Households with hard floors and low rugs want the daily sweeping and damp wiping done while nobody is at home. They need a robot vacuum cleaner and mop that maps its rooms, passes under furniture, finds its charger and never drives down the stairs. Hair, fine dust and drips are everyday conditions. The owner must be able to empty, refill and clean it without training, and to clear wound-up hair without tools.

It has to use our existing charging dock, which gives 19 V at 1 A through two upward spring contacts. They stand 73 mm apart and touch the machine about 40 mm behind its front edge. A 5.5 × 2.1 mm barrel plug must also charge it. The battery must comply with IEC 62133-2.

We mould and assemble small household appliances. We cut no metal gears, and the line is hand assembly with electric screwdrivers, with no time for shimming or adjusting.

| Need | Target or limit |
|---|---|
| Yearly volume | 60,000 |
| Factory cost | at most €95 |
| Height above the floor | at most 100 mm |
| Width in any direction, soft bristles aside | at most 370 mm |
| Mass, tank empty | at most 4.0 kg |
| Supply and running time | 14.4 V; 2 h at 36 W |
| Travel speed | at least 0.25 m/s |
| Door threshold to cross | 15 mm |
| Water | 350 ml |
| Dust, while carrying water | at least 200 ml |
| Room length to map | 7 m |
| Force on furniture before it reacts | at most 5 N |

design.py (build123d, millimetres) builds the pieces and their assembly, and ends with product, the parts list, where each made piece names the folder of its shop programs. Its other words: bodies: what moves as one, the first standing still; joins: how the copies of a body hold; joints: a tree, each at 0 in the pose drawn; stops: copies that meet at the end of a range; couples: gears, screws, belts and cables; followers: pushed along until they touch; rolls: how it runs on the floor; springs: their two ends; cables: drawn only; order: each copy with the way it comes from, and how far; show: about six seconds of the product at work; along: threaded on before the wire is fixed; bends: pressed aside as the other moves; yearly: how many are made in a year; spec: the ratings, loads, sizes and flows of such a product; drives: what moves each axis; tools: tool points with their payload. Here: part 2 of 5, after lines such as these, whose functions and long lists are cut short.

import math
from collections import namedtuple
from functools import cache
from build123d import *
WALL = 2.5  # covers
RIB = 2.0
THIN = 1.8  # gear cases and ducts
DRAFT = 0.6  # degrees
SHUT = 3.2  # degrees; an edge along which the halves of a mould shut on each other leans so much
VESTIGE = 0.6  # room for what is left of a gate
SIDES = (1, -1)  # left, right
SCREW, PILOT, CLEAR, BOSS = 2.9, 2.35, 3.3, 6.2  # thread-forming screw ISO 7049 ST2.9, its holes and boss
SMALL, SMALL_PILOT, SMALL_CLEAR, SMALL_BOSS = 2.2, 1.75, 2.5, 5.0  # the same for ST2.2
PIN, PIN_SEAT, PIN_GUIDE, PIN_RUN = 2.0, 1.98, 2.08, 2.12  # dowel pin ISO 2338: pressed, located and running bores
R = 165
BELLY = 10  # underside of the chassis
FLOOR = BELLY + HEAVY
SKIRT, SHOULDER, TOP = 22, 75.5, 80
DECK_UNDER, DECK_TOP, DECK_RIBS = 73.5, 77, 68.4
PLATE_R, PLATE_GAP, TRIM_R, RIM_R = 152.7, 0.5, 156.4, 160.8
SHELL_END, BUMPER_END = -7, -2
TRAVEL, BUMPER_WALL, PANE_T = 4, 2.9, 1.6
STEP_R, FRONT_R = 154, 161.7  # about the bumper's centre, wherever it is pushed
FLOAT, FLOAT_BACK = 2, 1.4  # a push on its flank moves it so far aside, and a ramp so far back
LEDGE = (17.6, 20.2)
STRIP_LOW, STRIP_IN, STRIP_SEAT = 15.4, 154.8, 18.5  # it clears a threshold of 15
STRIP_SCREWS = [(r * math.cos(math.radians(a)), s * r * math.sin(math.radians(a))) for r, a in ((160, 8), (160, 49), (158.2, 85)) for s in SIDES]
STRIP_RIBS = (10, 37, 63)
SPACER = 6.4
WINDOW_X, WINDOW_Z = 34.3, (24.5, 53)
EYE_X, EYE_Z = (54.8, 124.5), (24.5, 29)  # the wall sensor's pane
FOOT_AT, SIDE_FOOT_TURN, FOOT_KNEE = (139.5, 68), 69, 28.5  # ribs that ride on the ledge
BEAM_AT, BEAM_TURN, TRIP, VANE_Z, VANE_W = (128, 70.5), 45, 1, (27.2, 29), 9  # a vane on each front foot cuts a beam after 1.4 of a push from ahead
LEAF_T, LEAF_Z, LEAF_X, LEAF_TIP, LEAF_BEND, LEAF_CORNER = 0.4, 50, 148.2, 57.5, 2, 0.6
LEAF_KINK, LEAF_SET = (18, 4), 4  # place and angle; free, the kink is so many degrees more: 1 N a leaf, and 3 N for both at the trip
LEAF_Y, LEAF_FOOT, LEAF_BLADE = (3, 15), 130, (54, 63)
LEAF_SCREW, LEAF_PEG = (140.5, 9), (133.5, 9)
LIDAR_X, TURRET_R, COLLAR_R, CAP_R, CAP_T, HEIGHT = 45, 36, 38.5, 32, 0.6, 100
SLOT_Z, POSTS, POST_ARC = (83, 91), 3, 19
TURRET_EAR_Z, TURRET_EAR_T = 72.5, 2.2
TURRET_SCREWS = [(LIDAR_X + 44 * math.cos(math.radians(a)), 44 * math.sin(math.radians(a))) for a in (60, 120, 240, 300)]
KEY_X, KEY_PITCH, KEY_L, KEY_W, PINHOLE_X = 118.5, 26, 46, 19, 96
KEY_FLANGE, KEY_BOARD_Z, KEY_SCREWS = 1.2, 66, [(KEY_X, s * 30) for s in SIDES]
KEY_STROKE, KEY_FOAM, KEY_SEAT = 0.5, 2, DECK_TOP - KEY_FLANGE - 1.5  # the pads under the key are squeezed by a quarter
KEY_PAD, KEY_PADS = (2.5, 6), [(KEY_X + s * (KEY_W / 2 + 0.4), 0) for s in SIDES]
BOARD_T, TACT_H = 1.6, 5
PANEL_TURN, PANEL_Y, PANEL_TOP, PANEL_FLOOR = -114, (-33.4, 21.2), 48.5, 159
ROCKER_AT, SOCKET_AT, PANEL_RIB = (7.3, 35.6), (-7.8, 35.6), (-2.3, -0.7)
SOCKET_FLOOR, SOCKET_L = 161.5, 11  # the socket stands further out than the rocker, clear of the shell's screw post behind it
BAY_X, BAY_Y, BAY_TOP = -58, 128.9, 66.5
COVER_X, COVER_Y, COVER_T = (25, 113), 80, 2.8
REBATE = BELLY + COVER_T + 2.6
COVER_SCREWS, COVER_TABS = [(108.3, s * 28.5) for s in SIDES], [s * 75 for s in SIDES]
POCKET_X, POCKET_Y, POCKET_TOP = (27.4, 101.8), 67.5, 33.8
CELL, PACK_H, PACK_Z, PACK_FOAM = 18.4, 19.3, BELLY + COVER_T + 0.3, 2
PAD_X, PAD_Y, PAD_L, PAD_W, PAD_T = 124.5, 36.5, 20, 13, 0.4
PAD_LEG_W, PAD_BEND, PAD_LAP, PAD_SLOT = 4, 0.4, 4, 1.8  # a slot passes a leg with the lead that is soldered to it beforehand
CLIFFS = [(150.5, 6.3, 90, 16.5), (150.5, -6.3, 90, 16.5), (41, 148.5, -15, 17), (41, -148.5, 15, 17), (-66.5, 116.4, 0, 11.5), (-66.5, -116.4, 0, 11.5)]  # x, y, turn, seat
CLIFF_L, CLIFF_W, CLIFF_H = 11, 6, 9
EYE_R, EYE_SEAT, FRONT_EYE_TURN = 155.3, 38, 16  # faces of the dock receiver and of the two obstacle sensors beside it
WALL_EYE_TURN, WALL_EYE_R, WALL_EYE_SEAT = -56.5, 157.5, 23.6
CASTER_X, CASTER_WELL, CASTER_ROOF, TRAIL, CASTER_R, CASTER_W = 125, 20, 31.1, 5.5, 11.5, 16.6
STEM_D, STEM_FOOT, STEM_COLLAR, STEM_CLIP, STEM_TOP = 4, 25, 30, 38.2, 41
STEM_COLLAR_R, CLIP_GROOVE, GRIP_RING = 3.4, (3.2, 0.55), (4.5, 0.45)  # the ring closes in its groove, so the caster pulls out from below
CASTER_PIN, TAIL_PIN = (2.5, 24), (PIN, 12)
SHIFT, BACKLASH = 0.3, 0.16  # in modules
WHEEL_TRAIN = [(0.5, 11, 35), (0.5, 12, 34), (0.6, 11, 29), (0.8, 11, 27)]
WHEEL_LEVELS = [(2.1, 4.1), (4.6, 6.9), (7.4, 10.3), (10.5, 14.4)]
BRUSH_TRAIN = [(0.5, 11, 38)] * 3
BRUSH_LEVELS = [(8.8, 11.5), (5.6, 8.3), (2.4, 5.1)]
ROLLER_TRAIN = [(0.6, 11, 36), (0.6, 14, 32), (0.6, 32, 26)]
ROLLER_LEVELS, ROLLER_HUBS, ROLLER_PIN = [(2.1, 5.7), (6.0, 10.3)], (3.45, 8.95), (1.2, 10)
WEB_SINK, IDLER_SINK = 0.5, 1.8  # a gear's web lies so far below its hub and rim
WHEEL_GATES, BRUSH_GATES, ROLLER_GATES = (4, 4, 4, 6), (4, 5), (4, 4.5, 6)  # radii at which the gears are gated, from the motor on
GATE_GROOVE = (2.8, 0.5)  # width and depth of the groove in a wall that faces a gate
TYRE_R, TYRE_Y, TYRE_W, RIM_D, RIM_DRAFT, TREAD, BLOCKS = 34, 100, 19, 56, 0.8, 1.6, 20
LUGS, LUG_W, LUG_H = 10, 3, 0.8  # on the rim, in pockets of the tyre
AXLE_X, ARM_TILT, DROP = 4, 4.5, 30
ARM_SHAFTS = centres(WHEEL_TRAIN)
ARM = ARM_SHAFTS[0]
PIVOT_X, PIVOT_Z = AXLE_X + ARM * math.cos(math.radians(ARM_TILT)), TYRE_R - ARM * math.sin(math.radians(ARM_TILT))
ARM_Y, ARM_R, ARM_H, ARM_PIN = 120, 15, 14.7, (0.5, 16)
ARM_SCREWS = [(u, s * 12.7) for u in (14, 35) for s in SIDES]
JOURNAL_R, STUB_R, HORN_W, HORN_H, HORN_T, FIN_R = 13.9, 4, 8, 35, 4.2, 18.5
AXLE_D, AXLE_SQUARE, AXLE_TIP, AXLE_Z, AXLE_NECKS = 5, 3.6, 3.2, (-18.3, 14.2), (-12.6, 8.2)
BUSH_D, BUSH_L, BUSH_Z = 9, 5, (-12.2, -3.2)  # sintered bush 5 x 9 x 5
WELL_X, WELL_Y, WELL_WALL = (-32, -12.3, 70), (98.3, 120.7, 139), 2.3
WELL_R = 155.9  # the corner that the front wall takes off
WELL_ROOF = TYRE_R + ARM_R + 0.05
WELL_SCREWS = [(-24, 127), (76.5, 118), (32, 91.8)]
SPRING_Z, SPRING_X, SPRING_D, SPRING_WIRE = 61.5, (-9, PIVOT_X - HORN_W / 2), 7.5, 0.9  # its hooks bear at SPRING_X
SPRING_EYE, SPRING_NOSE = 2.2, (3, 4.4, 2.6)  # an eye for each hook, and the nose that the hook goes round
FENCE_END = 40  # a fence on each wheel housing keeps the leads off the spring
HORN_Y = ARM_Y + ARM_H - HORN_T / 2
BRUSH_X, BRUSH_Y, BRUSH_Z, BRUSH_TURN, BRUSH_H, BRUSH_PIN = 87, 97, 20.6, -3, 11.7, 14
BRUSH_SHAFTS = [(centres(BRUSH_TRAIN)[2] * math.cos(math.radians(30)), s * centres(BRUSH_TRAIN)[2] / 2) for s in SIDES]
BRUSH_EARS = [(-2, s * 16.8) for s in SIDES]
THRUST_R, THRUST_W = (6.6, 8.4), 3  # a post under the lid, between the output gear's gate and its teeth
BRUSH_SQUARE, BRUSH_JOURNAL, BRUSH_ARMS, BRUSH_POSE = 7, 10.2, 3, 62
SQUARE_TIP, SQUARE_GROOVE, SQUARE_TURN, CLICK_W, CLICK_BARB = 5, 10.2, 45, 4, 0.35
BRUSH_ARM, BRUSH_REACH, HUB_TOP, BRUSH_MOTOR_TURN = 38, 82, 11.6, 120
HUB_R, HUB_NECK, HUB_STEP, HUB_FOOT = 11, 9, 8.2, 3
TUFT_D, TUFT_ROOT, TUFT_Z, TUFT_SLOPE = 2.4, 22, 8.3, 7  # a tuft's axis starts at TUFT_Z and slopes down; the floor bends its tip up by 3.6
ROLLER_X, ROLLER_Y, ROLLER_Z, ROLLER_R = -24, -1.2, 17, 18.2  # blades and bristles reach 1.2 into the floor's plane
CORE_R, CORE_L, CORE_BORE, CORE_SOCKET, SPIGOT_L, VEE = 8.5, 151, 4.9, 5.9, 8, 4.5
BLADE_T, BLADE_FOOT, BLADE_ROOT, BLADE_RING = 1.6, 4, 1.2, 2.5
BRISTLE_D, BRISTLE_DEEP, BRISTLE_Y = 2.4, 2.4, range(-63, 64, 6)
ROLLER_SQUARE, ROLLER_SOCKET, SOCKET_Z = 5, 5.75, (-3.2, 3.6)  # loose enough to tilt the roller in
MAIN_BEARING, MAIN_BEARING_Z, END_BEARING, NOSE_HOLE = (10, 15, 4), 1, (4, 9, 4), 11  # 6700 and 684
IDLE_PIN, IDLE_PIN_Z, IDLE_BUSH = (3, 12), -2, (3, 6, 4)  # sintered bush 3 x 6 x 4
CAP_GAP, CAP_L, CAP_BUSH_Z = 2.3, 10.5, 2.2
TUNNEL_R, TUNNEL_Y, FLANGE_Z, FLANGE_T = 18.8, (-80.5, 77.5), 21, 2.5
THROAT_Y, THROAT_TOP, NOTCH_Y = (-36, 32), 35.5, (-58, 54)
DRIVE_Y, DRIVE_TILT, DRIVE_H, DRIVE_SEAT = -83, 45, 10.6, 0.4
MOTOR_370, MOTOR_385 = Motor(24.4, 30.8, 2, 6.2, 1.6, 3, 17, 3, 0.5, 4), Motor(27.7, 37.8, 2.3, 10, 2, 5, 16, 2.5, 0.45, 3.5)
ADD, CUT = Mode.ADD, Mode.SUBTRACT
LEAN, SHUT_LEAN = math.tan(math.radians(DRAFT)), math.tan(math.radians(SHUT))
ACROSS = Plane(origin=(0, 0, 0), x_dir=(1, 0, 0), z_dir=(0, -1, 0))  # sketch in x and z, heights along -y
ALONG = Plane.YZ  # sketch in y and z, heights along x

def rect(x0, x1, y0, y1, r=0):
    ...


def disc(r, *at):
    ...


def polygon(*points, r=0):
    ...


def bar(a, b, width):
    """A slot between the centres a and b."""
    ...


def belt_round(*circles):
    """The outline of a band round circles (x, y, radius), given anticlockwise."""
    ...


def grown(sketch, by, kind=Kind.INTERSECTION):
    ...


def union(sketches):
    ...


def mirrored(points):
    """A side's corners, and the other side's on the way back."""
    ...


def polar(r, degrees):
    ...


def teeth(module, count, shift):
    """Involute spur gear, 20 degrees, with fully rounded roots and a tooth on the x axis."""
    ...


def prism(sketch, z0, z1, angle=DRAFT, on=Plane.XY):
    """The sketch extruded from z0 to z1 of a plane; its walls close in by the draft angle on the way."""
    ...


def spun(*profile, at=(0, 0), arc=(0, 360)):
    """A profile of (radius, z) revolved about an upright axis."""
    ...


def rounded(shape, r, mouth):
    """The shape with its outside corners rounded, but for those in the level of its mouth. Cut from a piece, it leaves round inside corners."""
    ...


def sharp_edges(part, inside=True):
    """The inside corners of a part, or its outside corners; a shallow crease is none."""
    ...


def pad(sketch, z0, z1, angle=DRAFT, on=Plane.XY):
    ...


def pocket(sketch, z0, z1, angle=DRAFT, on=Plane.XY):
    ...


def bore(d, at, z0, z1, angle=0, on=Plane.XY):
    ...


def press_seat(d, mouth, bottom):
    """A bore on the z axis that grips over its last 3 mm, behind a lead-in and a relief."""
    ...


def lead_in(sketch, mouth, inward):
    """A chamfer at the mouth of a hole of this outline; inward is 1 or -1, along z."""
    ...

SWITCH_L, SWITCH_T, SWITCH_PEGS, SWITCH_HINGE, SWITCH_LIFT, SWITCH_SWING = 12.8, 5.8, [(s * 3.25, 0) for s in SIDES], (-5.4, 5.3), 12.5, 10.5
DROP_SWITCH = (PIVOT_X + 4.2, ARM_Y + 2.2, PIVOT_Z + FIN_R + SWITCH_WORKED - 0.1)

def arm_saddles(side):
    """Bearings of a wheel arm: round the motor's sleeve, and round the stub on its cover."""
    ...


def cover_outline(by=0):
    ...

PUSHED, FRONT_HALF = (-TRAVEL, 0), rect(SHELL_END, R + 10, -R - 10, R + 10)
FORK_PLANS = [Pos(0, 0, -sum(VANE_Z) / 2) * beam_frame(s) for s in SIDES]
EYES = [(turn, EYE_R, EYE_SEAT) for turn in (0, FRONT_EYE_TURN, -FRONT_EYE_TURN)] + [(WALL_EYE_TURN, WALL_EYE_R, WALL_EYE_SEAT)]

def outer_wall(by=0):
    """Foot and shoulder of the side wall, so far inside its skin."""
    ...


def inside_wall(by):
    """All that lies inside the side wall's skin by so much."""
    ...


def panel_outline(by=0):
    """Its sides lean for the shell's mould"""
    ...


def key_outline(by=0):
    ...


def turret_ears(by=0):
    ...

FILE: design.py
def make_trim_ring():
    inner = PLATE_R + PLATE_GAP
    with BuildPart() as ring:
        revolve(Plane.XZ * polygon((inner, DECK_TOP), (TRIM_R, DECK_TOP), (TRIM_R - 0.05, 78.4), (inner + 1, 79.3), (inner + 0.05, 79.3)))
    return ring.part


def make_button_key():
    """One oval key. Two foam pads hold it up under the top plate; either end rocks down onto its switch, and the middle post takes a hard push."""
    buttons = [(KEY_X, s * KEY_PITCH / 2) for s in SIDES]
    with BuildPart() as key:
        pad(key_outline(2), DECK_TOP - KEY_FLANGE, DECK_TOP, 0)
        pad(key_outline(), DECK_TOP, TOP)
        pocket(key_outline(-1.3), DECK_TOP - KEY_FLANGE, TOP - 1.2)
        pad(disc(1.3, *buttons), TOP - 1, KEY_BOARD_Z + BOARD_T + TACT_H + 0.3)
        pad(disc(1.2, (KEY_X - 1, 0)), TOP - 1, KEY_BOARD_Z + BOARD_T + KEY_STROKE)
        pocket(disc(6.2, *buttons) - disc(5.2, *buttons), TOP + 1, TOP - 0.2, 0)
    return key.part


def make_key_foam():
    w, length = KEY_PAD
    with BuildPart() as foam:
        extrude(rect(-w / 2, w / 2, -length / 2, length / 2, 0.5), KEY_FOAM)
    return foam.part


def turret_slot(k):
    """One of the laser's windows, with its round ends."""
    ends = (360 / POSTS * k + POST_ARC / 2, 360 / POSTS * (k + 1) - POST_ARC / 2)
    round_end = prism(disc((SLOT_Z[1] - SLOT_Z[0]) / 2, (0, sum(SLOT_Z) / 2)), 28, 42, 0, ALONG)
    return [spun((28, SLOT_Z[0]), (42, SLOT_Z[0]), (42, SLOT_Z[1]), (28, SLOT_Z[1]), arc=ends), *(Rot(0, 0, a) * round_end for a in ends)]


def make_turret_cover():
    with BuildPart() as cover:
        revolve(Plane.XZ * polygon((0, HEIGHT - 2.6), (TURRET_R - 3.5, HEIGHT - 2.6), (TURRET_R - 2.2, HEIGHT - 4), (TURRET_R - 2, TOP - 1), (COLLAR_R - 2.1, TOP - 2.5), (COLLAR_R - 2, TURRET_EAR_Z),
                                   (COLLAR_R, TURRET_EAR_Z), (COLLAR_R - 0.1, TOP + 0.3), (TURRET_R, TOP + 1.5), (TURRET_R - 0.2, HEIGHT), (CAP_R + 0.15, HEIGHT),
                                   (CAP_R + 0.15, HEIGHT - CAP_T), (0, HEIGHT - CAP_T)))
        fillet(cover.edges().filter_by(GeomType.CIRCLE).group_by(Axis.Z)[-1].sort_by(SortBy.RADIUS)[-1], 2.6)
        for k in range(POSTS):
            add(turret_slot(k), mode=CUT)
        pad(Pos(-LIDAR_X, 0) * turret_ears() - disc(COLLAR_R - 1), TURRET_EAR_Z, TURRET_EAR_Z + TURRET_EAR_T, 0)
        bore(SMALL_CLEAR, [(x - LIDAR_X, y) for x, y in TURRET_SCREWS], 70, TOP)
    return cover.part


def make_turret_cap():
    with BuildPart() as cap:
        extrude(disc(CAP_R), CAP_T)
    return cap.part


def pane(xs, z, by=0, sides=SIDES):
    """A patch of the bumper's skin between two values of x, its upper and lower edges bevelled to seat from outside."""
    ring = spun((R - 5, z[0] + 0.6 - by), (R + 1, z[0] - 0.3 - by), (R + 1, z[1] + 0.3 + by), (R - 5, z[1] - 0.6 + by), arc=(-90, 90))
    return (ring & prism(union([rect(xs[0] - by, xs[1] + by, 0, s * (R + 5)) for s in sides]), 0, TOP, 0)) - inside_wall(PANE_T)


def window_notch(by=0):
    """What the window leaves to the frame of the wall sensor's pane. Its sides lean for the mould"""
    return prism(rect(EYE_X[0] - 3.9 + by, EYE_X[1] + 2.9 - by, -R - 40, 0), SKIRT, EYE_Z[1] + 2.7, SHUT)


def window_room(by=0):
    frame = spun((R - 6, SKIRT), (R + 2, SKIRT), (R + 2, EYE_Z[1] + 1.9 - by), (R - 6, EYE_Z[1] + 3.1 - by)) & window_notch(by)
    return pane((WINDOW_X, R + 5), WINDOW_Z, by) - frame


def sensor_eyes():
    """Openings in the bumper's wall behind its panes, the wall sensor's last"""
    x, half = polar(R - 3, WALL_EYE_TURN)[0], CLIFF_L / 2 + FLOAT + 1
    ahead = [polar(R - 3, turn)[1] for turn, _, _ in EYES[:3]]
    return [*(prism(rect(y - half, y + half, EYE_SEAT - 1, EYE_SEAT + CLIFF_W + 1, 1.5), R + 1, 150, 0, ALONG) for y in ahead),
            prism(rect(x - 7, x + 5, EYE_Z[0] + 0.8, EYE_Z[1] - 0.8, 1), R, 125, 0, ACROSS)]


def behind_bumper():
    """Each end of the bumper is a flat ridge. Its crest, on which the mould parts, crosses the wall from the outer foot to the inner shoulder"""
    reach, fall = 8, 1.4
    notch = lambda s: polygon((-R, s * (R - reach)), (BUMPER_END + fall, s * (R - reach)), (BUMPER_END, s * (R - 0.2)), (BUMPER_END + fall, s * (R + reach)), (-R, s * (R + reach)))
    return [Solid.extrude((Pos(0, 0, SKIRT) * notch(s)).face(), Vector(0, -s * SHUT_LEAN, 1) * TOP) for s in SIDES]


def bumper_ribs():
    """Plans of the feet that ride on the chassis, and of the bosses for the lower strip"""
    x, y = FOOT_AT
    feet = [foot for s in SIDES for foot in (rect(x - 0.1, R, s * y - 0.8, s * y + 0.8), Rot(0, 0, s * SIDE_FOOT_TURN) * rect(156, R, -1, 1))]
    return union(feet), union([bar(at, (at[0] * 1.04, at[1] * 1.04), SMALL_BOSS - 0.3) for at in STRIP_SCREWS])


@cache
def make_bumper():
    inner = R - BUMPER_WALL
    reach = spun((154, LEDGE[1] + 0.15), (inner - 0.2, LEDGE[1] + 0.15), (inner - 0.2, SKIRT + 0.5), (inner + 0.5, SKIRT + 0.5), (inner - 0.1, 76), (RIM_R + 0.3, 78), (RIM_R - 0.05, 78), (RIM_R - 0.6, 31), (154, 29))
    with BuildPart() as bumper:
        add(spun((inner, SKIRT), *outer_wall(), (163.6, 78), (161.8, TOP), (RIM_R + 0.1, TOP), (RIM_R, 77.3), (inner - 0.6, 75), arc=(-100, 100)))
        add(behind_bumper(), mode=CUT)
        add([window_room(0.05), pane(EYE_X, EYE_Z, 0.05, (-1,))], mode=CUT)
        add(sensor_eyes(), mode=CUT)
        # feet and bosses; above their knee they widen, since the mould shuts along them
        for plan, bottom in zip(bumper_ribs(), (LEDGE[1], SKIRT)):
            add([prism(plan, FOOT_KNEE, bottom) & reach, prism(plan, FOOT_KNEE, TOP, -SHUT) & reach])
        x, y = FOOT_AT  # each front foot carries a vane
        pad(union([at * rect(TRIP, 6, -VANE_W / 2, VANE_W / 2) + rect(x - 7.5, x + 2, s * y, s * (y + 6)) for s, at in zip(SIDES, FORK_PLANS)]) & disc(RIM_R - 3), *VANE_Z, 0)
        bore(SMALL_PILOT + 0.1, STRIP_SCREWS, SKIRT, SKIRT + 7.5, 0.7)
    return bumper.part


def make_bumper_window():
    with BuildPart() as window:
        add(window_room() & inside_wall(0))
    return window.part


def make_wall_sensor_window():
    """Its front end stops short of its seat's, for its gate"""
    with BuildPart() as window:
        add(pane((EYE_X[0], EYE_X[1] - VESTIGE), EYE_Z, sides=(-1,)) & inside_wall(0))
    return window.part


def make_bumper_strip():
    with BuildPart() as strip:
        revolve(Plane.XZ * polygon((STRIP_IN, STRIP_LOW + 0.5), (STRIP_IN + 0.5, STRIP_LOW), (160.5, STRIP_LOW), (R - 0.2, 17.8), (R, SKIRT), (R - 2.4, SKIRT), (R - 2.6, 17.9), (FRONT_R, LEDGE[0] - 0.25),
                                   (STRIP_IN + 0.05, LEDGE[0] - 0.25)))
        pocket(polygon((-R - 5, -R - 5), *mirrored([(BUMPER_END, R + 5), (BUMPER_END, 161), (8, 150)])[::-1], (-R - 5, R + 5)), 0, TOP, 0)
        pad(disc(SPACER / 2, *STRIP_SCREWS), LEDGE[0] - 1, SKIRT)
        pad(union([Rot(0, 0, s * a) * rect(STRIP_IN + 1, 160.3, -0.6, 0.6) for a in STRIP_RIBS for s in SIDES]), STRIP_LOW + 0.5, STRIP_LOW - 0.3, 0)
        # notches round the cliff sensors
        notches = [rect(140, 159.5, -15.5, 15.5, 3)] + [Pos(x + TRAVEL / 2, y) * Rot(0, 0, turn) * rect(-12, 12, -6.7, 6.7, 3) for x, y, turn, _ in CLIFFS[2:4]]
        pocket(union(notches), 0, LEDGE[0], 0)
        bore(4.6, STRIP_SCREWS, STRIP_LOW, STRIP_SEAT, DRAFT)
        bore(SMALL_CLEAR + 0.1, STRIP_SCREWS, STRIP_SEAT, SKIRT, DRAFT)
    return strip.part


def make_bumper_spring():
    """Left leaf spring: a foot, a bend, and a kinked blade whose tip presses into the bumper"""
    (y0, y1), (kink, angle) = LEAF_Y, LEAF_KINK
    turn = Pos(LEAF_X + LEAF_T + LEAF_BEND, kink) * Rot(0, 0, -angle) * Pos(-LEAF_X - LEAF_T - LEAF_BEND, -kink)
    centre = (LEAF_X - LEAF_BEND, LEAF_Z + LEAF_T + LEAF_BEND)
    with BuildPart() as spring:
        bend = (disc(LEAF_BEND + LEAF_T, centre) - disc(LEAF_BEND, centre)) & rect(centre[0], R, 0, centre[1])
        pad(bend + rect(LEAF_FOOT, centre[0], LEAF_Z, LEAF_Z + LEAF_T), -y0, -y1, 0, ACROSS)
        pad(polygon((y0, centre[1]), (y1, centre[1]), (y1, LEAF_BLADE[0]), (kink, LEAF_BLADE[0]), (kink, LEAF_BLADE[1]), (y0, LEAF_BLADE[1])), LEAF_X, LEAF_X + LEAF_T, 0, ALONG)
        add(spun(*((r, z) for r, z in zip((LEAF_BEND, LEAF_BEND + LEAF_T, LEAF_BEND + LEAF_T, LEAF_BEND), sorted(LEAF_BLADE * 2))), at=(LEAF_X + LEAF_T + LEAF_BEND, kink), arc=(180 - angle, 180)))
        add(turn * prism(rect(LEAF_X, LEAF_X + LEAF_T, kink, LEAF_TIP), *LEAF_BLADE, 0))
        bore(CLEAR, [LEAF_SCREW], LEAF_Z - 1, LEAF_Z + 1)
        bore(2.2, [LEAF_PEG], LEAF_Z - 1, LEAF_Z + 1)
    return spring.part


def make_right_bumper_spring():
    with BuildPart() as spring:
        add(make_bumper_spring())
        mirror(about=Plane.XZ, mode=Mode.REPLACE)
    return spring.part


def panel_recess():
    return rect(-15.3, 15.8, 24.4, 46.8, 1)


def make_switch_panel():
    """Faces +x."""
    recess = panel_recess()
    above = prism(rect(0, R + 5, -60, 60), SKIRT, TOP, 0)
    with BuildPart() as panel:
        add(prism(panel_outline(), 150, R + 1, 0, ALONG) & (inside_wall(0) - inside_wall(WALL + 1.9)) & above)
        add(prism(panel_outline(2.2), 150, R + 1, 0, ALONG) & (inside_wall(WALL + 0.15) - inside_wall(WALL + 1.9)) & above)  # lies behind the shell
        add(prism(panel_outline(-1.8), 150, R + 1, 0, ALONG) & inside_wall(WALL), mode=CUT)
        add(prism(grown(recess, 1.8), R, PANEL_FLOOR - 2, 1, ALONG) & inside_wall(1))
        pocket(recess, R + 1, PANEL_FLOOR, 1, ALONG)
        pad(rect(-16, PANEL_RIB[1], 23.7, 47.5), PANEL_FLOOR - 1, SOCKET_FLOOR, 0, ALONG)
        pocket(rect(-15.2, PANEL_RIB[0], 24.5, 46.7, 1), PANEL_FLOOR - 2, SOCKET_FLOOR - 2, 1, ALONG)
        pad(rect(*PANEL_RIB, 23.5, 47.7), SOCKET_FLOOR - 1, R - 2.4, 1, ALONG)
        y, z = ROCKER_AT
        pocket(rect(y - 6.5, y + 6.5, z - 9.6, z + 9.6), 150, R, 0, ALONG)  # rocker switch 21 x 15
        y, z = SOCKET_AT
        pocket(rect(y - 4.05, y + 4.05, z - 7.05, z + 7.05), 150, R, 0, ALONG)
    return panel.part


def hook_widths():
    """The sides of the battery cover's hooks lean, since the mould shuts along them"""
    return prism(union([rect(COVER_X[0] - 4, COVER_X[0] + 5, y - 3.2, y + 3.2) for y in COVER_TABS]), BELLY - 1, REBATE + 2, SHUT)


def make_battery_cover():
    top = BELLY + COVER_T
    with BuildPart() as cover:
        extrude(Plane.XY.offset(BELLY) * cover_outline(), COVER_T)
        pocket(rect(31, 97, -50.5, 50.5, 1), BELLY - 1, BELLY + 0.3, 0)  # recess of the rating label
        hook = polygon((COVER_X[0] + 0.7, top - 0.5), (COVER_X[0] + 2.7, top - 0.5), (COVER_X[0] + 2.7, REBATE + 1.6), (COVER_X[0] - 1.8, REBATE + 1.6), (COVER_X[0] - 1.8, REBATE + 0.15),
                       (COVER_X[0] + 0.7, REBATE + 0.15))
        add(prism(hook, -R, R, 0, ACROSS) & hook_widths())
        add(prism(rect(0, COVER_X[0] + 0.7, -R, R), 0, top + 1, 0) & hook_widths(), mode=CUT)
        pad(disc(3.5, *COVER_SCREWS), top - 1, top + 1.4, 0)
        pad(union([rect(POCKET_X[0] + 3, POCKET_X[1] - 3, y - 0.7, y + 0.7) for y in (-54, -18, 18, 54)]), top - 0.5, PACK_Z, 0)  # the battery lies on these
        bore(4.6, COVER_SCREWS, BELLY - 1, BELLY + 2)
        bore(SMALL_CLEAR, COVER_SCREWS, BELLY, 20)
    return cover.part


def charging_pad(bent):
    """A plate under the floor; its two legs go up through the floor and are bent over inside."""
    t, half, r = PAD_T, PAD_L / 2, PAD_BEND
    high = t + FLOOR - BELLY
    with BuildPart() as plate:
        extrude(rect(-PAD_W / 2, PAD_W / 2, r + t - half, half - r - t, 1.5), t)
        if bent:
            legs = rect(-half, half, 0, high + t, r + t) - rect(t - half, half - t, t, high, r) - rect(PAD_LAP - half, half - PAD_LAP, 1, 10)
        else:
            tall = high - r + math.pi / 2 * (r + t / 2) + PAD_LAP - r - t
            legs = (rect(-half, half, 0, 20, r + t) - rect(t - half, half - t, t, 19, r)) & rect(-half, half, 0, tall)
        pad(legs, -PAD_LEG_W / 2, PAD_LEG_W / 2, 0, ALONG)
    return plate.part


def make_charging_pad():
    return charging_pad(True)


# ================================================================ caster; built about its swivel axis
def caster_slot():
    crown, side = CASTER_R + 0.7, CASTER_W / 2 + 0.65  # wide enough for the wheel's gate
    return Pos(-TRAIL, 0) * polygon(*mirrored([(crown, 3), (crown - 2.6, side), (2.6 - crown, side), (-crown, 3)]), r=2)


def make_caster_fork():
    slot, rim, nose, seat = caster_slot(), CASTER_WELL - 0.7, 7.5, (STEM_D - 0.08) / 2
    with BuildPart() as fork:
        body = spun((0, nose), (12.5, nose), (rim - 0.2, 15), (rim, STEM_FOOT + 0.8), (0, STEM_FOOT + 0.8))
        add(body)
        bowl = rounded(spun((0, nose + THIN), (11.7, nose + THIN), (rim - 2, 15.7), (rim - 1.7, STEM_COLLAR), (0, STEM_COLLAR)), 3, STEM_COLLAR)
        add(rounded(bowl - prism(grown(slot, 2), nose, STEM_FOOT + 0.8), THIN / 2, STEM_COLLAR), mode=CUT)
        pad(disc(4.3), STEM_FOOT, STEM_COLLAR)
        fillet(sharp_edges(fork.part).filter_by_position(Axis.Z, STEM_FOOT, STEM_COLLAR), THIN / 2)
        add(rounded(prism(slot, nose - 0.5, 2 * CASTER_R + 0.7), THIN / 2, nose - 0.5), mode=CUT)
        add(spun((0, STEM_FOOT), (seat, STEM_FOOT), (seat, STEM_COLLAR - 0.3), (seat + 0.3, STEM_COLLAR), (0, STEM_COLLAR)), mode=CUT)
        bore(CASTER_PIN[0] - 0.02, [(-TRAIL, CASTER_R)], -25, 25, 0, ACROSS)
    return fork.part


def make_caster_wheel():
    half = CASTER_W / 2
    with BuildPart() as wheel:
        with BuildSketch(Plane.XZ):
            with BuildLine():
                ThreePointArc((CASTER_R - 2.6, -half), (CASTER_R, 0), (CASTER_R - 2.6, half))
                Polyline((CASTER_R - 2.6, half), (0, half), (0, -half), (CASTER_R - 2.6, -half))
            make_face()
        revolve()
        for s in SIDES:
            add(spun((3, s * half), (7.4, s * half), (7.2, s * 1.2), (3.2, s * 1.2)), mode=CUT)
        bore(CASTER_PIN[0] + 0.15, [(0, 0)], -half, half)
    return wheel.part


def make_caster_stem():
    """Knurled below its collar, where it is pressed into the fork, and grooved for its grip ring. Collar and shank run in silicone grease with PTFE"""
    r, collar, (groove, width) = STEM_D / 2, CASTER_ROOF - 0.03, CLIP_GROOVE
    with BuildPart() as stem:
        revolve(Plane.XZ * polygon((0, STEM_FOOT), (r - 0.3, STEM_FOOT), (r, STEM_FOOT + 0.3), (r, STEM_COLLAR), (STEM_COLLAR_R, STEM_COLLAR), (STEM_COLLAR_R, collar), (r, collar),
                                   (r, STEM_TOP - 0.3), (r - 0.3, STEM_TOP), (0, STEM_TOP)))
        pocket(disc(STEM_D) - disc(groove / 2), STEM_CLIP, STEM_CLIP + width, 0)
    return stem.part


# ================================================================ gears
def compound_gear(train, levels, stage):
    """The wheel of one stage, with the pinion of the next on it."""
    (module, _, wheel), (next_module, pinion, _) = train[stage], train[stage + 1]
    (low, high), (next_low, next_high) = levels[stage], levels[stage + 1]
    with BuildPart() as gear:
        pad(teeth(module, wheel, -SHIFT), low, high, 0)
        pad(teeth(next_module, pinion, SHIFT), *((high, next_high) if next_low > low else (low, next_low)), 0)
        face, inward = (low, 1) if next_low > low else (high, -1)
        pocket(disc(module * (wheel / 2 - 4)) - disc(2.2), face, face + inward * WEB_SINK, 5)
        bore(PIN_RUN, [(0, 0)], 0, 20)
    return gear.part


def gate_groove(r, at, face, inward):
    """The vestige of a gear's gate runs free in it; inward is 1 or -1, along z."""
    width, deep = GATE_GROOVE
    pocket(disc(r + width / 2, at) - disc(r - width / 2, at), face, face + inward * deep, 5)


def motor_pinion(train, length, shaft):
    module, count, _ = train[0]
    with BuildPart() as pinion:
        pad(teeth(module, count, SHIFT), 0, length, 0)
        bore(shaft - 0.06, [(0, 0)], 0, length)
        for face, inward in ((0, 1), (length, -1)):
            lead_in(disc(shaft / 2 - 0.03), face, inward)
    return pinion.part


def make_motor_pinion():
    return motor_pinion(WHEEL_TRAIN, 2.6, MOTOR_370.shaft)


def make_roller_motor_pinion():
    return motor_pinion(ROLLER_TRAIN, 3.8, MOTOR_385.shaft)


def make_wheel_first_gear():
    return compound_gear(WHEEL_TRAIN, WHEEL_LEVELS, 0)


def make_wheel_second_gear():
    return compound_gear(WHEEL_TRAIN, WHEEL_LEVELS, 1)


def make_wheel_third_gear():
    return compound_gear(WHEEL_TRAIN, WHEEL_LEVELS, 2)


def axle_seat():
    return rect(*(s * (AXLE_SQUARE - 0.09) / 2 for s in SIDES + SIDES))


def make_wheel_output_gear():
    module, _, count = WHEEL_TRAIN[-1]
    low, high = WHEEL_LEVELS[-1]
    with BuildPart() as gear:
        pad(teeth(module, count, -SHIFT), low, high, 0)
        pad(disc(4.5), low, BUSH_Z[1] + BUSH_L + 0.2)
        pocket(disc(7.5) - disc(4.5), high, high - WEB_SINK, 5)
        bore(AXLE_D + 0.3, [(0, 0)], 0, AXLE_NECKS[1], 1)
        pocket(axle_seat(), 0, high, 0)
        lead_in(axle_seat(), AXLE_NECKS[1], 1)
    return gear.part


def make_brush_gear():
    return compound_gear(BRUSH_TRAIN, BRUSH_LEVELS, 0)

def brush_square(by=0):
    return Rot(0, 0, SQUARE_TURN) * rect(*(s * (BRUSH_SQUARE / 2 + by) for s in SIDES + SIDES), 0.8 + by)


def make_brush_output():
    """Last gear of a side brush, with its journal and the square that the brush clicks on."""
    module, _, count = BRUSH_TRAIN[-1]
    low, high = BRUSH_LEVELS[-1]
    shoulder, groove, tip = (z - BRUSH_Z for z in (HUB_TOP, SQUARE_GROOVE, SQUARE_TIP))
    with BuildPart() as gear:
        pad(teeth(module, count, -SHIFT), low, high, 0)
        pad(disc(BRUSH_JOURNAL / 2 + 1.2), low, THIN + 0.1, 0)
        pad(disc(BRUSH_JOURNAL / 2), THIN + 0.1, shoulder, 0.5)
        pad(brush_square(-CLICK_BARB - 0.1), shoulder, groove, 0)
        pad(brush_square(), groove, tip, 0.5)
        bore(6, [(0, 0)], high, shoulder + 2, 0.5)
        bore(3, [(0, 0)], tip, high)
    return gear.part


def make_roller_first_gear():
    """Its hub is sunk at both ends, over the bosses that hold its pin."""
    with BuildPart() as gear:
        add(compound_gear(ROLLER_TRAIN, ROLLER_LEVELS, 0))
        for face, hub in zip((ROLLER_LEVELS[0][0], ROLLER_LEVELS[1][1]), ROLLER_HUBS):
            bore(4.8, [(0, 0)], face, hub, 1)
    return gear.part


def make_roller_idler():
    module, _, count = ROLLER_TRAIN[1]
    with BuildPart() as gear:
        pad(teeth(module, count, -SHIFT), *ROLLER_LEVELS[1], 0)
        bore(13.2, [(0, 0)], ROLLER_LEVELS[1][1], ROLLER_LEVELS[1][1] - IDLER_SINK)
        pad(disc(2.2), *ROLLER_HUBS, 0)
        bore(PIN_RUN, [(0, 0)], 0, 20)
    return gear.part


def make_roller_output_gear():
    """Its journal runs in one ball bearing, and the other lies in its face. The roller's square goes into the journal."""
    module, _, count = ROLLER_TRAIN[2]
    (low, high), (nose, bottom) = ROLLER_LEVELS[1], SOCKET_Z
    shoulder, socket = MAIN_BEARING_Z + MAIN_BEARING[2], rect(*(s * ROLLER_SOCKET / 2 for s in SIDES + SIDES))
    with BuildPart() as gear:
        pad(teeth(module, count, SHIFT), low, high, 0)
        pad(disc(5.7), low, shoulder, 1)
        pad(disc(MAIN_BEARING[0] / 2 + 0.02), shoulder, MAIN_BEARING_Z, 0)
        pad(disc(MAIN_BEARING[0] / 2 - 0.05), MAIN_BEARING_Z, nose, 0.5)
        bore(END_BEARING[1] - 0.06, [(0, 0)], high, high - END_BEARING[2])
        lead_in(disc(END_BEARING[1] / 2 - 0.03), high, -1)
        bore(7.4, [(0, 0)], high, high - END_BEARING[2] - 0.4)
        pocket(socket, nose, bottom, 0.5)
        lead_in(socket, nose, 1)
    return gear.part


def phases(train, shafts, first=0):
    """Turn of each shaft, the motor's first, at which the teeth of a train mesh."""
    turns = [first]
    for (_, pinion, wheel), a, b in zip(train, shafts, shafts[1:]):
        way = math.degrees(math.atan2(b[1] - a[1], b[0] - a[0]))
        turns.append(way + 180 + 180 / wheel - (turns[-1] - way) * pinion / wheel)
    return turns


# ================================================================ drive wheels
def arm_outline(by=0):
    return bar((0, 0), (ARM, 0), 2 * (ARM_R + by))


def motor_holes(motor, at, turn, z0, z1):
    """Centring bore and screw holes of a motor."""
    x, y = polar(motor.spacing / 2, turn)
    pocket(disc(motor.boss / 2 + 0.05, at) + disc(motor.thread / 2 + 0.15, (at[0] + x, at[1] + y), (at[0] - x, at[1] - y)), z0, z1, 0)


HORN = Pos(ARM, 0) * Rot(0, 0, -ARM_TILT)  # in an arm's frame; the horn stands upright at rest


def horn_nose(by=0):
    (nose, wide, _), edge, v = SPRING_NOSE, -HORN_W / 2, PIVOT_Z - SPRING_Z
    return HORN * rect(edge - nose - by, edge + 1, v - wide / 2 - by, v + wide / 2 + by, 1)


@cache
def make_left_gear_case():
    pivot, pins = (ARM, 0), [(u, 0) for u in ARM_SHAFTS[1:4]]
    step, end = WELL_Y[0] + 0.4 - ARM_Y, WELL_Y[0] - WELL_WALL - 1 - ARM_Y
    with BuildPart() as case:
        pad(arm_outline(), ARM_H, 0)
        # horn for the spring, with an eye for its hook; fin that presses the drop switch when the wheel hangs; sleeve round the motor; barrel of the axle's bushes
        edge, thick = -HORN_W / 2, SPRING_NOSE[2]
        pad(HORN * rect(edge, -edge, -HORN_H, 2 - ARM_R, 1), ARM_H, ARM_H - HORN_T)
        pad(horn_nose(), ARM_H - (HORN_T - thick) / 2, ARM_H - (HORN_T + thick) / 2, 0)
        pocket(HORN * disc(SPRING_EYE / 2, (edge + SPRING_EYE / 2, PIVOT_Z - SPRING_Z)), ARM_H, ARM_H - HORN_T, 0)
        pad(disc(2.4, (ARM_SCREWS[0][0], ARM_R - 1.4)), ARM_H, 0)
        pad(Pos(ARM, 0) * Rot(0, 0, DROP - ARM_TILT) * bar((0, 1.5 - ARM_R), (0, 1.2 - FIN_R), 2.4), ARM_H, 0)
        pad(disc(ARM_R - 0.25, pivot), 0, step)
        pad(disc(JOURNAL_R, pivot), step, end, 1)
        pad(disc(BUSH_D / 2 + 2.3), 0, BUSH_Z[0])
        fillet(sharp_edges(case.part).filter_by_position(Axis.X, -ARM_R, ARM_R).filter_by(GeomType.CIRCLE).filter_by(lambda edge: edge.is_closed), THIN / 2)
        add([rounded(prism(arm_outline(-THIN), ARM_H, THIN), THIN / 2, ARM_H), rounded(prism(disc(MOTOR_370.can / 2 + 0.425, pivot), end, 0, 0.65), THIN / 2, end)], mode=CUT)
        pad(disc(SMALL_BOSS / 2 - 0.2, *ARM_SCREWS), THIN - 0.5, ARM_H, 0.5)
        add([prism(disc(2.1, at), THIN - 0.5, level[0] - 0.15) for at, level in zip(pins, WHEEL_LEVELS)])
        gate_groove(WHEEL_GATES[0], pins[0], THIN, -1)
        bore(SMALL_PILOT, ARM_SCREWS, ARM_H, 3, 0.5)
        bore(PIN_SEAT, pins, ARM_PIN[0], ARM_H)
        bore(1.2, pins, 0, THIN)
        add([prism(disc(PIN_SEAT / 2, at), 3, level[0], -1) for at, level in zip(pins[1:], WHEEL_LEVELS[1:])], mode=CUT)
        bore(AXLE_D + 1.2, [(0, 0)], BUSH_Z[0], ARM_H, DRAFT)
        press_seat(BUSH_D - 0.08, BUSH_Z[0], BUSH_Z[0] + BUSH_L)
        press_seat(BUSH_D - 0.08, BUSH_Z[1] + BUSH_L, BUSH_Z[1])
        motor_holes(MOTOR_370, pivot, 90, -1, THIN + 1)
    return case.part


def make_right_gear_case():
    with BuildPart() as case:
        add(make_left_gear_case())
        mirror(about=Plane.XZ, mode=Mode.REPLACE)
    return case.part


def make_gear_cover():
    top, pivot, pins = ARM_H + THIN, (ARM, 0), [(u, 0) for u in ARM_SHAFTS[1:4]]
    shoulder = WELL_Y[2] - 0.4 - ARM_Y
    with BuildPart() as cover:
        pad(arm_outline(), ARM_H, top, 0)
        pad(arm_outline(-THIN - 0.15) - arm_outline(-THIN - 1.3) - rect(8, 41, -20, 20), ARM_H, ARM_H - 1.5, 0)  # lips that centre it
        pad(disc(STUB_R + 1.5, pivot), top, shoulder)
        pad(disc(STUB_R, pivot), shoulder, shoulder + 3)
        add([prism(disc(2.1, at), ARM_H, level[1] + 0.15) for at, level in zip(pins[:2], WHEEL_LEVELS[1:])])
        bore(2 * STUB_R - 3.6, [pivot], shoulder + 3, top, 1)
        pad(disc(2.1, *pins), top, top + 1.2)
        add([prism(disc(PIN_GUIDE / 2, at), sum(ARM_PIN) + 0.15, level[1], -DRAFT) for at, level in zip(pins, WHEEL_LEVELS[1:])], mode=CUT)
        bore(SMALL_CLEAR, ARM_SCREWS, ARM_H - 2, top)
        gate_groove(WHEEL_GATES[-1], (0, 0), ARM_H, 1)
    return cover.part


def make_axle():
    """Round in its bushes, and square with knurled corners where wheel and gear are pressed on"""
    square = rect(*(s * AXLE_SQUARE / 2 for s in SIDES + SIDES)) & disc(AXLE_D / 2 - 0.03)
    with BuildPart() as axle:
        pad(disc(AXLE_D / 2 - 0.015), *AXLE_NECKS, 0)
        pad(square, *AXLE_Z, 0)
        foot, top, r = *AXLE_Z, AXLE_TIP / 2
        add(spun((0, foot), (r, foot), (r + 1, foot + 1), (r + 1, top - 1), (r, top), (0, top)), mode=Mode.INTERSECT)  # leads in
    return axle.part


def rim_lugs(r):
    """A ring of lugs round the middle of the rim, which keys the tyre and keeps it on"""
    middle, half = TYRE_Y + TYRE_W / 2 - ARM_Y, LUG_W / 2
    profile = (r - 1.5, middle - half), (r, middle - half), (r + LUG_H, middle - 0.3), (r + LUG_H, middle + 0.3), (r, middle + half), (r - 1.5, middle + half)
    return [spun(*profile, arc=(360 / LUGS * k, 360 / LUGS * (k + 0.5))) for k in range(LUGS)]


def make_wheel():
    """In the arm's frame: a plain disc toward the robot's middle, open toward the arm."""
    face, lip = TYRE_Y - ARM_Y, TYRE_Y + TYRE_W - ARM_Y
    with BuildPart() as wheel:
        for side in (face, lip):
            pad(disc(RIM_D / 2), (face + lip) / 2, side, RIM_DRAFT)
        add(rim_lugs(RIM_D / 2))
        bore(RIM_D - 5.2, [(0, 0)], lip, face + WALL, RIM_DRAFT)
        pad(disc(5), face + 1, BUSH_Z[0] - 0.2)
        fillet(sharp_edges(wheel.part).filter_by_position(Axis.Z, face, face + WALL + 0.1), WALL / 2)
        pad(union([Rot(0, 0, 60 * k) * rect(4, RIM_D / 2 - 2, -0.8, 0.8) for k in range(6)]), face + 1, face + 6.5)
        pocket(axle_seat(), BUSH_Z[0], AXLE_Z[0] - 0.1, 0)
        lead_in(axle_seat(), AXLE_NECKS[0] - 0.05, -1)
        bore(AXLE_D + 0.2, [(0, 0)], BUSH_Z[0], AXLE_NECKS[0] - 0.05)
        pocket(disc(RIM_D / 2 - 2.6) - disc(RIM_D / 2 - 3.6), face - 1, face + 0.4, 0)
    return wheel.part


def make_tyre():
    face, lip = TYRE_Y - ARM_Y, TYRE_Y + TYRE_W - ARM_Y
    middle, step, seat = (face + lip) / 2, 360 / BLOCKS, RIM_D / 2 - 0.6  # it is stretched on the wheel
    with BuildPart() as tyre:
        revolve(Plane.XZ * polygon((seat, face), (TYRE_R - TREAD, face), (TYRE_R - TREAD, lip), (seat - TYRE_W * math.tan(math.radians(RIM_DRAFT)), lip)))
        for row, z in enumerate((face, lip)):
            with BuildSketch(Plane.XY.offset(middle)) as blocks:
                with PolarLocations(TYRE_R - 1, BLOCKS, (row + 0.5) * step / 2):
                    Rectangle(4, 6.4)
                Circle(TYRE_R, mode=Mode.INTERSECT)
            extrude(blocks.sketch, z - middle)
        add(rim_lugs(seat - 0.2), mode=CUT)
    return tyre.part


def well_room(by):
    """What the wheel's housing covers, larger by so much: a vault over the tyre and a box over the arm."""
    (x0, x1, x2), (y0, y1, y2) = WELL_X, WELL_Y
    side_view = disc(TYRE_R + 2.2 + by, (AXLE_X, TYRE_R)) + rect(x0 - 5, x2, 0, TYRE_R)
    vault = prism(rect(x0 - by, x2 - 5, y0 - by, y1 + by), PIVOT_Z, TOP) & prism(side_view, -80, -160, 0, ACROSS)
    box = prism(rect(x1 - by, x2 + by, y0 - by, y2 + by) & disc(WELL_R + by, PUSHED), PIVOT_Z, WELL_ROOF + by)
    return union([rounded(room, WELL_WALL / 2 + by, PIVOT_Z) for room in (vault, box)])


def switch_window():
    """Opening in the housing's roof, long enough to slide the drop switch onto its pegs."""
    x, y, _ = DROP_SWITCH
    return rect(x - SWITCH_L / 2 - 0.4, x + SWITCH_L / 2 + 0.4, y, y + 2 * SWITCH_T)


def spring_tongue(by=0):
    nose, wide, _ = SPRING_NOSE
    return rect(SPRING_X[0] - 4, SPRING_X[0] + nose + by, HORN_Y - wide / 2 - by, HORN_Y + wide / 2 + by, 1)


def under_tongue():
    """The steel that forms the underside of the spring's tongue, and passes through the roof."""
    return prism(spring_tongue(0.3) & rect(SPRING_X[0] - 2.6, R, 0, R), SPRING_Z - SPRING_NOSE[2] / 2, WELL_ROOF - 1, -SHUT)


@cache
def make_left_wheel_housing():
    roof, lean = WELL_ROOF + WELL_WALL, math.radians(DROP)
    stop = PIVOT_X - HORN_W / 2 / math.cos(lean) - (roof - PIVOT_Z) * math.tan(lean)  # the horn meets the slot's end when the wheel hangs
    hook, (x, y, z) = SPRING_X[0], DROP_SWITCH
    with BuildPart() as housing:
        add(well_room(WELL_WALL))
        roots = [(-24, 121), (70, 118), (32, 97)]
        pad(union([bar(at, root, 7.4) for at, root in zip(WELL_SCREWS, roots)]), PIVOT_Z, PIVOT_Z + WELL_WALL, 0)
        # post with an eye for the spring's hook, and its two gussets; fence of the leads; bracket of the drop switch
        pad(rect(hook - 5.4, hook - 2.4, HORN_Y - 5.9, HORN_Y + 5.9), roof - 4, SPRING_Z + SPRING_NOSE[2] / 2)
        pad(union([rect(hook - 3, hook + 6, HORN_Y + s * 4.1, HORN_Y + s * 5.7) for s in SIDES]), roof - 1, SPRING_Z - 2)
        pad(spring_tongue() - disc(SPRING_EYE / 2, (hook - SPRING_EYE / 2, HORN_Y)), SPRING_Z - SPRING_NOSE[2] / 2, SPRING_Z + SPRING_NOSE[2] / 2, 0)
        pad(rect(hook + 5, FENCE_END, HORN_Y - 5.7, HORN_Y - 4.1), roof - 1, SPRING_Z + 2)
        pad(rect(x - SWITCH_L / 2, x + SWITCH_L / 2, y - RIB, y), roof - 1, z + 1.8, 0)
        add([well_room(0), *arm_saddles(1)], mode=CUT)
        slot = rect(stop, PIVOT_X + HORN_W / 2 + 1.5, HORN_Y - HORN_T / 2 - 0.8, HORN_Y + HORN_T / 2 + 0.8)
        pocket(slot + switch_window(), WELL_ROOF - 1, roof + 1, 0)
        add(under_tongue() & prism(rect(hook - 2.3, R, 0, R), 0, roof + 1, 0), mode=CUT)
        pad(disc(0.98, *[(x + u, z) for u, _ in SWITCH_PEGS]), 1 - y, 0.5 - y - SWITCH_T, 0, ACROSS)
        bore(CLEAR, WELL_SCREWS, PIVOT_Z, PIVOT_Z + 5)
    return housing.part


def make_right_wheel_housing():
    with BuildPart() as housing:
        add(make_left_wheel_housing())
        mirror(about=Plane.XZ, mode=Mode.REPLACE)
    return housing.part


# ================================================================ side brushes
def brush_outline(by=0):
    return belt_round((0, 0, 13.1 + by), (*BRUSH_SHAFTS[1], 12.2 + by), (*BRUSH_SHAFTS[0], 12.2 + by))


def brush_ears():
    return bar(*BRUSH_EARS, 7)


def make_brush_gear_case():
    with BuildPart() as case:
        pad(brush_outline(), BRUSH_H, 0)
        pad(brush_ears(), BRUSH_H, BRUSH_H - THIN, 0)
        pad(disc(7.1), 0, HUB_TOP + 0.15 - BRUSH_Z)
        pocket(brush_outline(-1.6), BRUSH_H, THIN)
        fillet(sharp_edges(case.part).filter_by_position(Axis.Z, -0.1, THIN + 0.1), THIN / 2)
        add([prism(disc(2, at), 1, level[0] - 0.15) for at, level in zip(BRUSH_SHAFTS, BRUSH_LEVELS[1:])])
        bore(BRUSH_JOURNAL + 0.15, [(0, 0)], THIN + 0.1, HUB_TOP - BRUSH_Z, 0.5)
        pad(disc(2.1, *BRUSH_SHAFTS), 0, -1.6)
        bore(PIN_SEAT, BRUSH_SHAFTS, BRUSH_H + THIN - BRUSH_PIN, BRUSH_H)
        bore(CLEAR, BRUSH_EARS, 0, BRUSH_H)
    return case.part


def make_brush_gear_lid():
    """Carries the motor over the output shaft"""
    seat = BRUSH_H + THIN
    with BuildPart() as lid:
        pad(brush_outline() + brush_ears(), BRUSH_H, seat, 0)
        pad(disc(2, BRUSH_SHAFTS[1]), BRUSH_H, BRUSH_LEVELS[1][1] + 0.15)
        # holds the output gear down while a brush is clicked on
        pad(Rot(0, 0, BRUSH_MOTOR_TURN + 90) * rect(*THRUST_R, -THRUST_W / 2, THRUST_W / 2, 0.5), BRUSH_H, BRUSH_LEVELS[-1][1] + 0.15)
        gate_groove(BRUSH_GATES[0], BRUSH_SHAFTS[0], BRUSH_H, 1)
        bore(PIN_GUIDE, BRUSH_SHAFTS, 0, seat)
        bore(CLEAR, BRUSH_EARS, 0, seat)
        motor_holes(MOTOR_370, (0, 0), BRUSH_MOTOR_TURN, BRUSH_H - 1, seat)
    return lid.part


def click_widths(reach=7):
    """The sides of the fingers in a side brush's hub, and of the windows under their barbs. They lean, since the mould shuts along them."""
    half = CLICK_W / 2 + 0.25
    leaning = prism(union([rect(s * 2, s * 8, -half, half) for s in SIDES]), HUB_FOOT - 1, HUB_TOP, SHUT)
    return Rot(0, 0, SQUARE_TURN) * (leaning & prism(rect(-reach, reach, -R, R), 0, TOP, 0))


def make_side_brush_hub():
    face, tip, floor = BRUSH_SQUARE / 2 + 0.1, BRUSH_SQUARE / 2 - CLICK_BARB, SQUARE_TIP - 0.2
    with BuildPart() as hub:
        revolve(Plane.XZ * polygon((0, HUB_FOOT), (HUB_NECK - 0.1, HUB_FOOT), (HUB_NECK, HUB_STEP), (HUB_R, HUB_STEP), (HUB_R - 0.1, HUB_TOP), (0, HUB_TOP)))
        pocket(disc(7.4) - disc(5.9), HUB_TOP, 5.5, 1)
        # the square socket; in two of its sides stands a sprung finger, whose barb is ramped both ways
        pocket(brush_square(0.12) + Rot(0, 0, SQUARE_TURN) * rect(-6.6, 6.6, -CLICK_W / 2 - 0.8, CLICK_W / 2 + 0.8), HUB_TOP, floor, 0.5)
        finger = polygon((face, floor - 0.5), (face + 1.25, floor - 0.5), (face + 1.05, HUB_TOP - 0.1), (face, HUB_TOP - 0.1), (tip, SQUARE_GROOVE + 0.45), (face, SQUARE_GROOVE - 0.05))
        add([Rot(0, 0, SQUARE_TURN + a) * prism(finger, -CLICK_W, CLICK_W, 0, ACROSS) & click_widths() for a in (0, 180)])
        add(click_widths(face) & prism(disc(HUB_R), 0, floor, 0), mode=CUT)
    return hub.part


TUFT = Pos(0, 0, TUFT_Z) * Rot(0, TUFT_SLOPE, 0)  # x runs down an arm
ARM_TURNS = [Rot(0, 0, 360 / BRUSH_ARMS * k) for k in range(BRUSH_ARMS)]


def tuft_root(end):
    return TUFT * prism(disc(TUFT_D / 2), TUFT_ROOT, end, 0, ALONG)


def make_side_brush_arms():
    """A soft ring with three arms, moulded over the hub and the roots of the tufts. They fold away at walls and rug edges."""
    section = polygon((-2.6, 0), (-1.8, -2), (1.8, -2), (2.6, 0), (1.8, 2), (-1.8, 2))
    with BuildPart() as arms:
        add([turn * TUFT * prism(section, HUB_NECK - 1, BRUSH_ARM, 0, ALONG) for turn in ARM_TURNS])
        add(spun((0, HUB_FOOT + 1), (HUB_R - 0.5, HUB_FOOT + 1), (HUB_R, HUB_FOOT + 2), (HUB_R, HUB_STEP), (0, HUB_STEP)))
        add(spun((0, HUB_FOOT), (HUB_NECK - 0.1, HUB_FOOT), (HUB_NECK, HUB_STEP), (BRUSH_ARM, HUB_STEP), (BRUSH_ARM, HUB_TOP), (0, HUB_TOP)), mode=CUT)
        add([turn * tuft_root(BRUSH_ARM + 1) for turn in ARM_TURNS], mode=CUT)
    return arms.part


# ================================================================ roller; built about its middle, its axis along y
def vee(width):
    """A row along the roller. Its ends lead and its middle trails, so it sweeps the dirt toward the throat."""
    half = CORE_L / 2 - 0.5
    row = (VEE, -half), (-VEE, 0), (VEE, half)
    return polygon(*[(x + width / 2, y) for x, y in row], *[(x - width / 2, y) for x, y in row[::-1]])


def barrel(r, length=CORE_L):
    return prism(disc(r), -length / 2, length / 2, 0, ACROSS)


def core_socket(by=0):
    """The flat drives the roller's end."""
    return disc(CORE_SOCKET + by) - rect(CORE_BORE + 0.2 + by, 10, -10, 10)


def blade_seats():
    """A groove for the foot of each blade, and a step at each end for the ring that ties the blades together."""
    half = CORE_L / 2
    rings = [prism(disc(CORE_R + 1), s * half, s * (half - BLADE_RING), 0, ACROSS) for s in SIDES]
    return prism(vee(BLADE_FOOT), 0, CORE_R + 1, 0) + Rot(0, 180, 0) * prism(vee(BLADE_FOOT), 0, CORE_R + 1, 0) + rings - barrel(CORE_R - BLADE_ROOT, CORE_L + 2)


def bristle_frames():
    """On the core's skin, z pointing out; the two rows lie between the blades."""
    sines = [(2 * VEE * abs(y) / (CORE_L / 2 - 0.5) - VEE) / CORE_R for y in BRISTLE_Y]
    return [Pos(0, y) * Rot(0, row + math.degrees(math.asin(sine)), 0) * Pos(0, 0, CORE_R) for row in (90, 270) for y, sine in zip(BRISTLE_Y, sines)]


def moulded_core():
    with BuildPart() as core:
        add(barrel(CORE_R))
        for s in SIDES:
            pocket(core_socket(), s * CORE_L / 2, s * (CORE_L / 2 - SPIGOT_L - 0.5), 0.55, ACROSS)
            pocket(disc(CORE_BORE), s * (CORE_L / 2 - SPIGOT_L), s * 1.5, 0.55, ACROSS)
        add(blade_seats(), mode=CUT)
    return core.part


def make_roller_core():
    with BuildPart() as core:
        add(moulded_core())
        r = BRISTLE_D / 2
        hole = spun((0, 1), (r, 1), (r, -BRISTLE_DEEP), (0, -BRISTLE_DEEP - r / math.tan(math.radians(59))))  # with the drill's point
        add([at * hole for at in bristle_frames()], mode=CUT)
    return core.part


def make_roller_blades():
    """Both blades and their end rings, moulded over the core."""
    with BuildPart() as blades:
        add([Rot(0, a, 0) * prism(vee(BLADE_T), 0, ROLLER_R + 1, 0) for a in (0, 180)])
        add(barrel(ROLLER_R), mode=Mode.INTERSECT)
        add(barrel(CORE_R - BLADE_ROOT), mode=CUT)
        add(blade_seats() & barrel(CORE_R))
    return blades.part


def roller_end():
    """Flange and spigot of both ends; z points away from the core."""
    pad(disc(CORE_R), 0, 2, 0)
    pad(core_socket(0.04), 0, -SPIGOT_L, 0.55)


def make_roller_drive_end():
    """4.8 of the square's parallel sides lie in the gear's socket."""
    square, tip = rect(*(s * ROLLER_SQUARE / 2 for s in SIDES + SIDES)), ROLLER_Y - CORE_L / 2 - DRIVE_Y + SOCKET_Z[1] - 0.3
    with BuildPart() as end:
        roller_end()
        pad(square, 2, tip - 1.7, 0)
        pad(square, tip - 1.7, tip, 15)
        bore(6.6, [(0, 0)], -SPIGOT_L, -1, 1)
        bore(2, [(0, 0)], -1, 4, 1)
    return end.part


def make_roller_idle_end():
    """Its hub holds the steel pin and reaches into the cap, which keeps hair off the bush."""
    with BuildPart() as end:
        roller_end()
        pad(disc(3.2), 2, 4)
        bore(7.4, [(0, 0)], -SPIGOT_L, IDLE_PIN_Z - 1.2, 1)
        bore(IDLE_PIN[0] - 0.05, [(0, 0)], 4, IDLE_PIN_Z)
        lead_in(disc(IDLE_PIN[0] / 2 - 0.025), 4, -1)
    return end.part


def make_roller_bearing_cap():
    """The tip of the roller's pin bears on the bottom of its bore."""
    with BuildPart() as cap:
        pad(rect(-6, 6, -6, 6, 4), 0, CAP_L)
        bore(7.2, [(0, 0)], 0, CAP_BUSH_Z, 1)
        bore(IDLE_BUSH[1] - 0.06, [(0, 0)], 0, CAP_BUSH_Z + IDLE_BUSH[2])
        bore(IDLE_PIN[0] + 0.6, [(0, 0)], 0, IDLE_PIN_Z + IDLE_PIN[1] - CAP_GAP + 0.2)
    return cap.part


def tunnel(by):
    """The roller's room, larger by so much."""
    x0, x1 = ROLLER_X - TUNNEL_R - by, ROLLER_X + TUNNEL_R + by
    arch = prism(disc(TUNNEL_R + by, (ROLLER_X, ROLLER_Z)), by + 1 - TUNNEL_Y[0], -TUNNEL_Y[1] - by - 1, 0, ACROSS)
    foot = FLANGE_Z if by else BELLY
    return prism(rect(x0 - 1, x1 + 1, TUNNEL_Y[0] - by, TUNNEL_Y[1] + by), foot, 45) & arch


def throat():
    """The dust's way from the roller's room to the tank."""
    return rounded(prism(rect(BAY_X - 30, ROLLER_X, *THROAT_Y), FLANGE_Z - 1, THROAT_TOP, SHUT), FLANGE_T / 2, FLANGE_Z - 1)
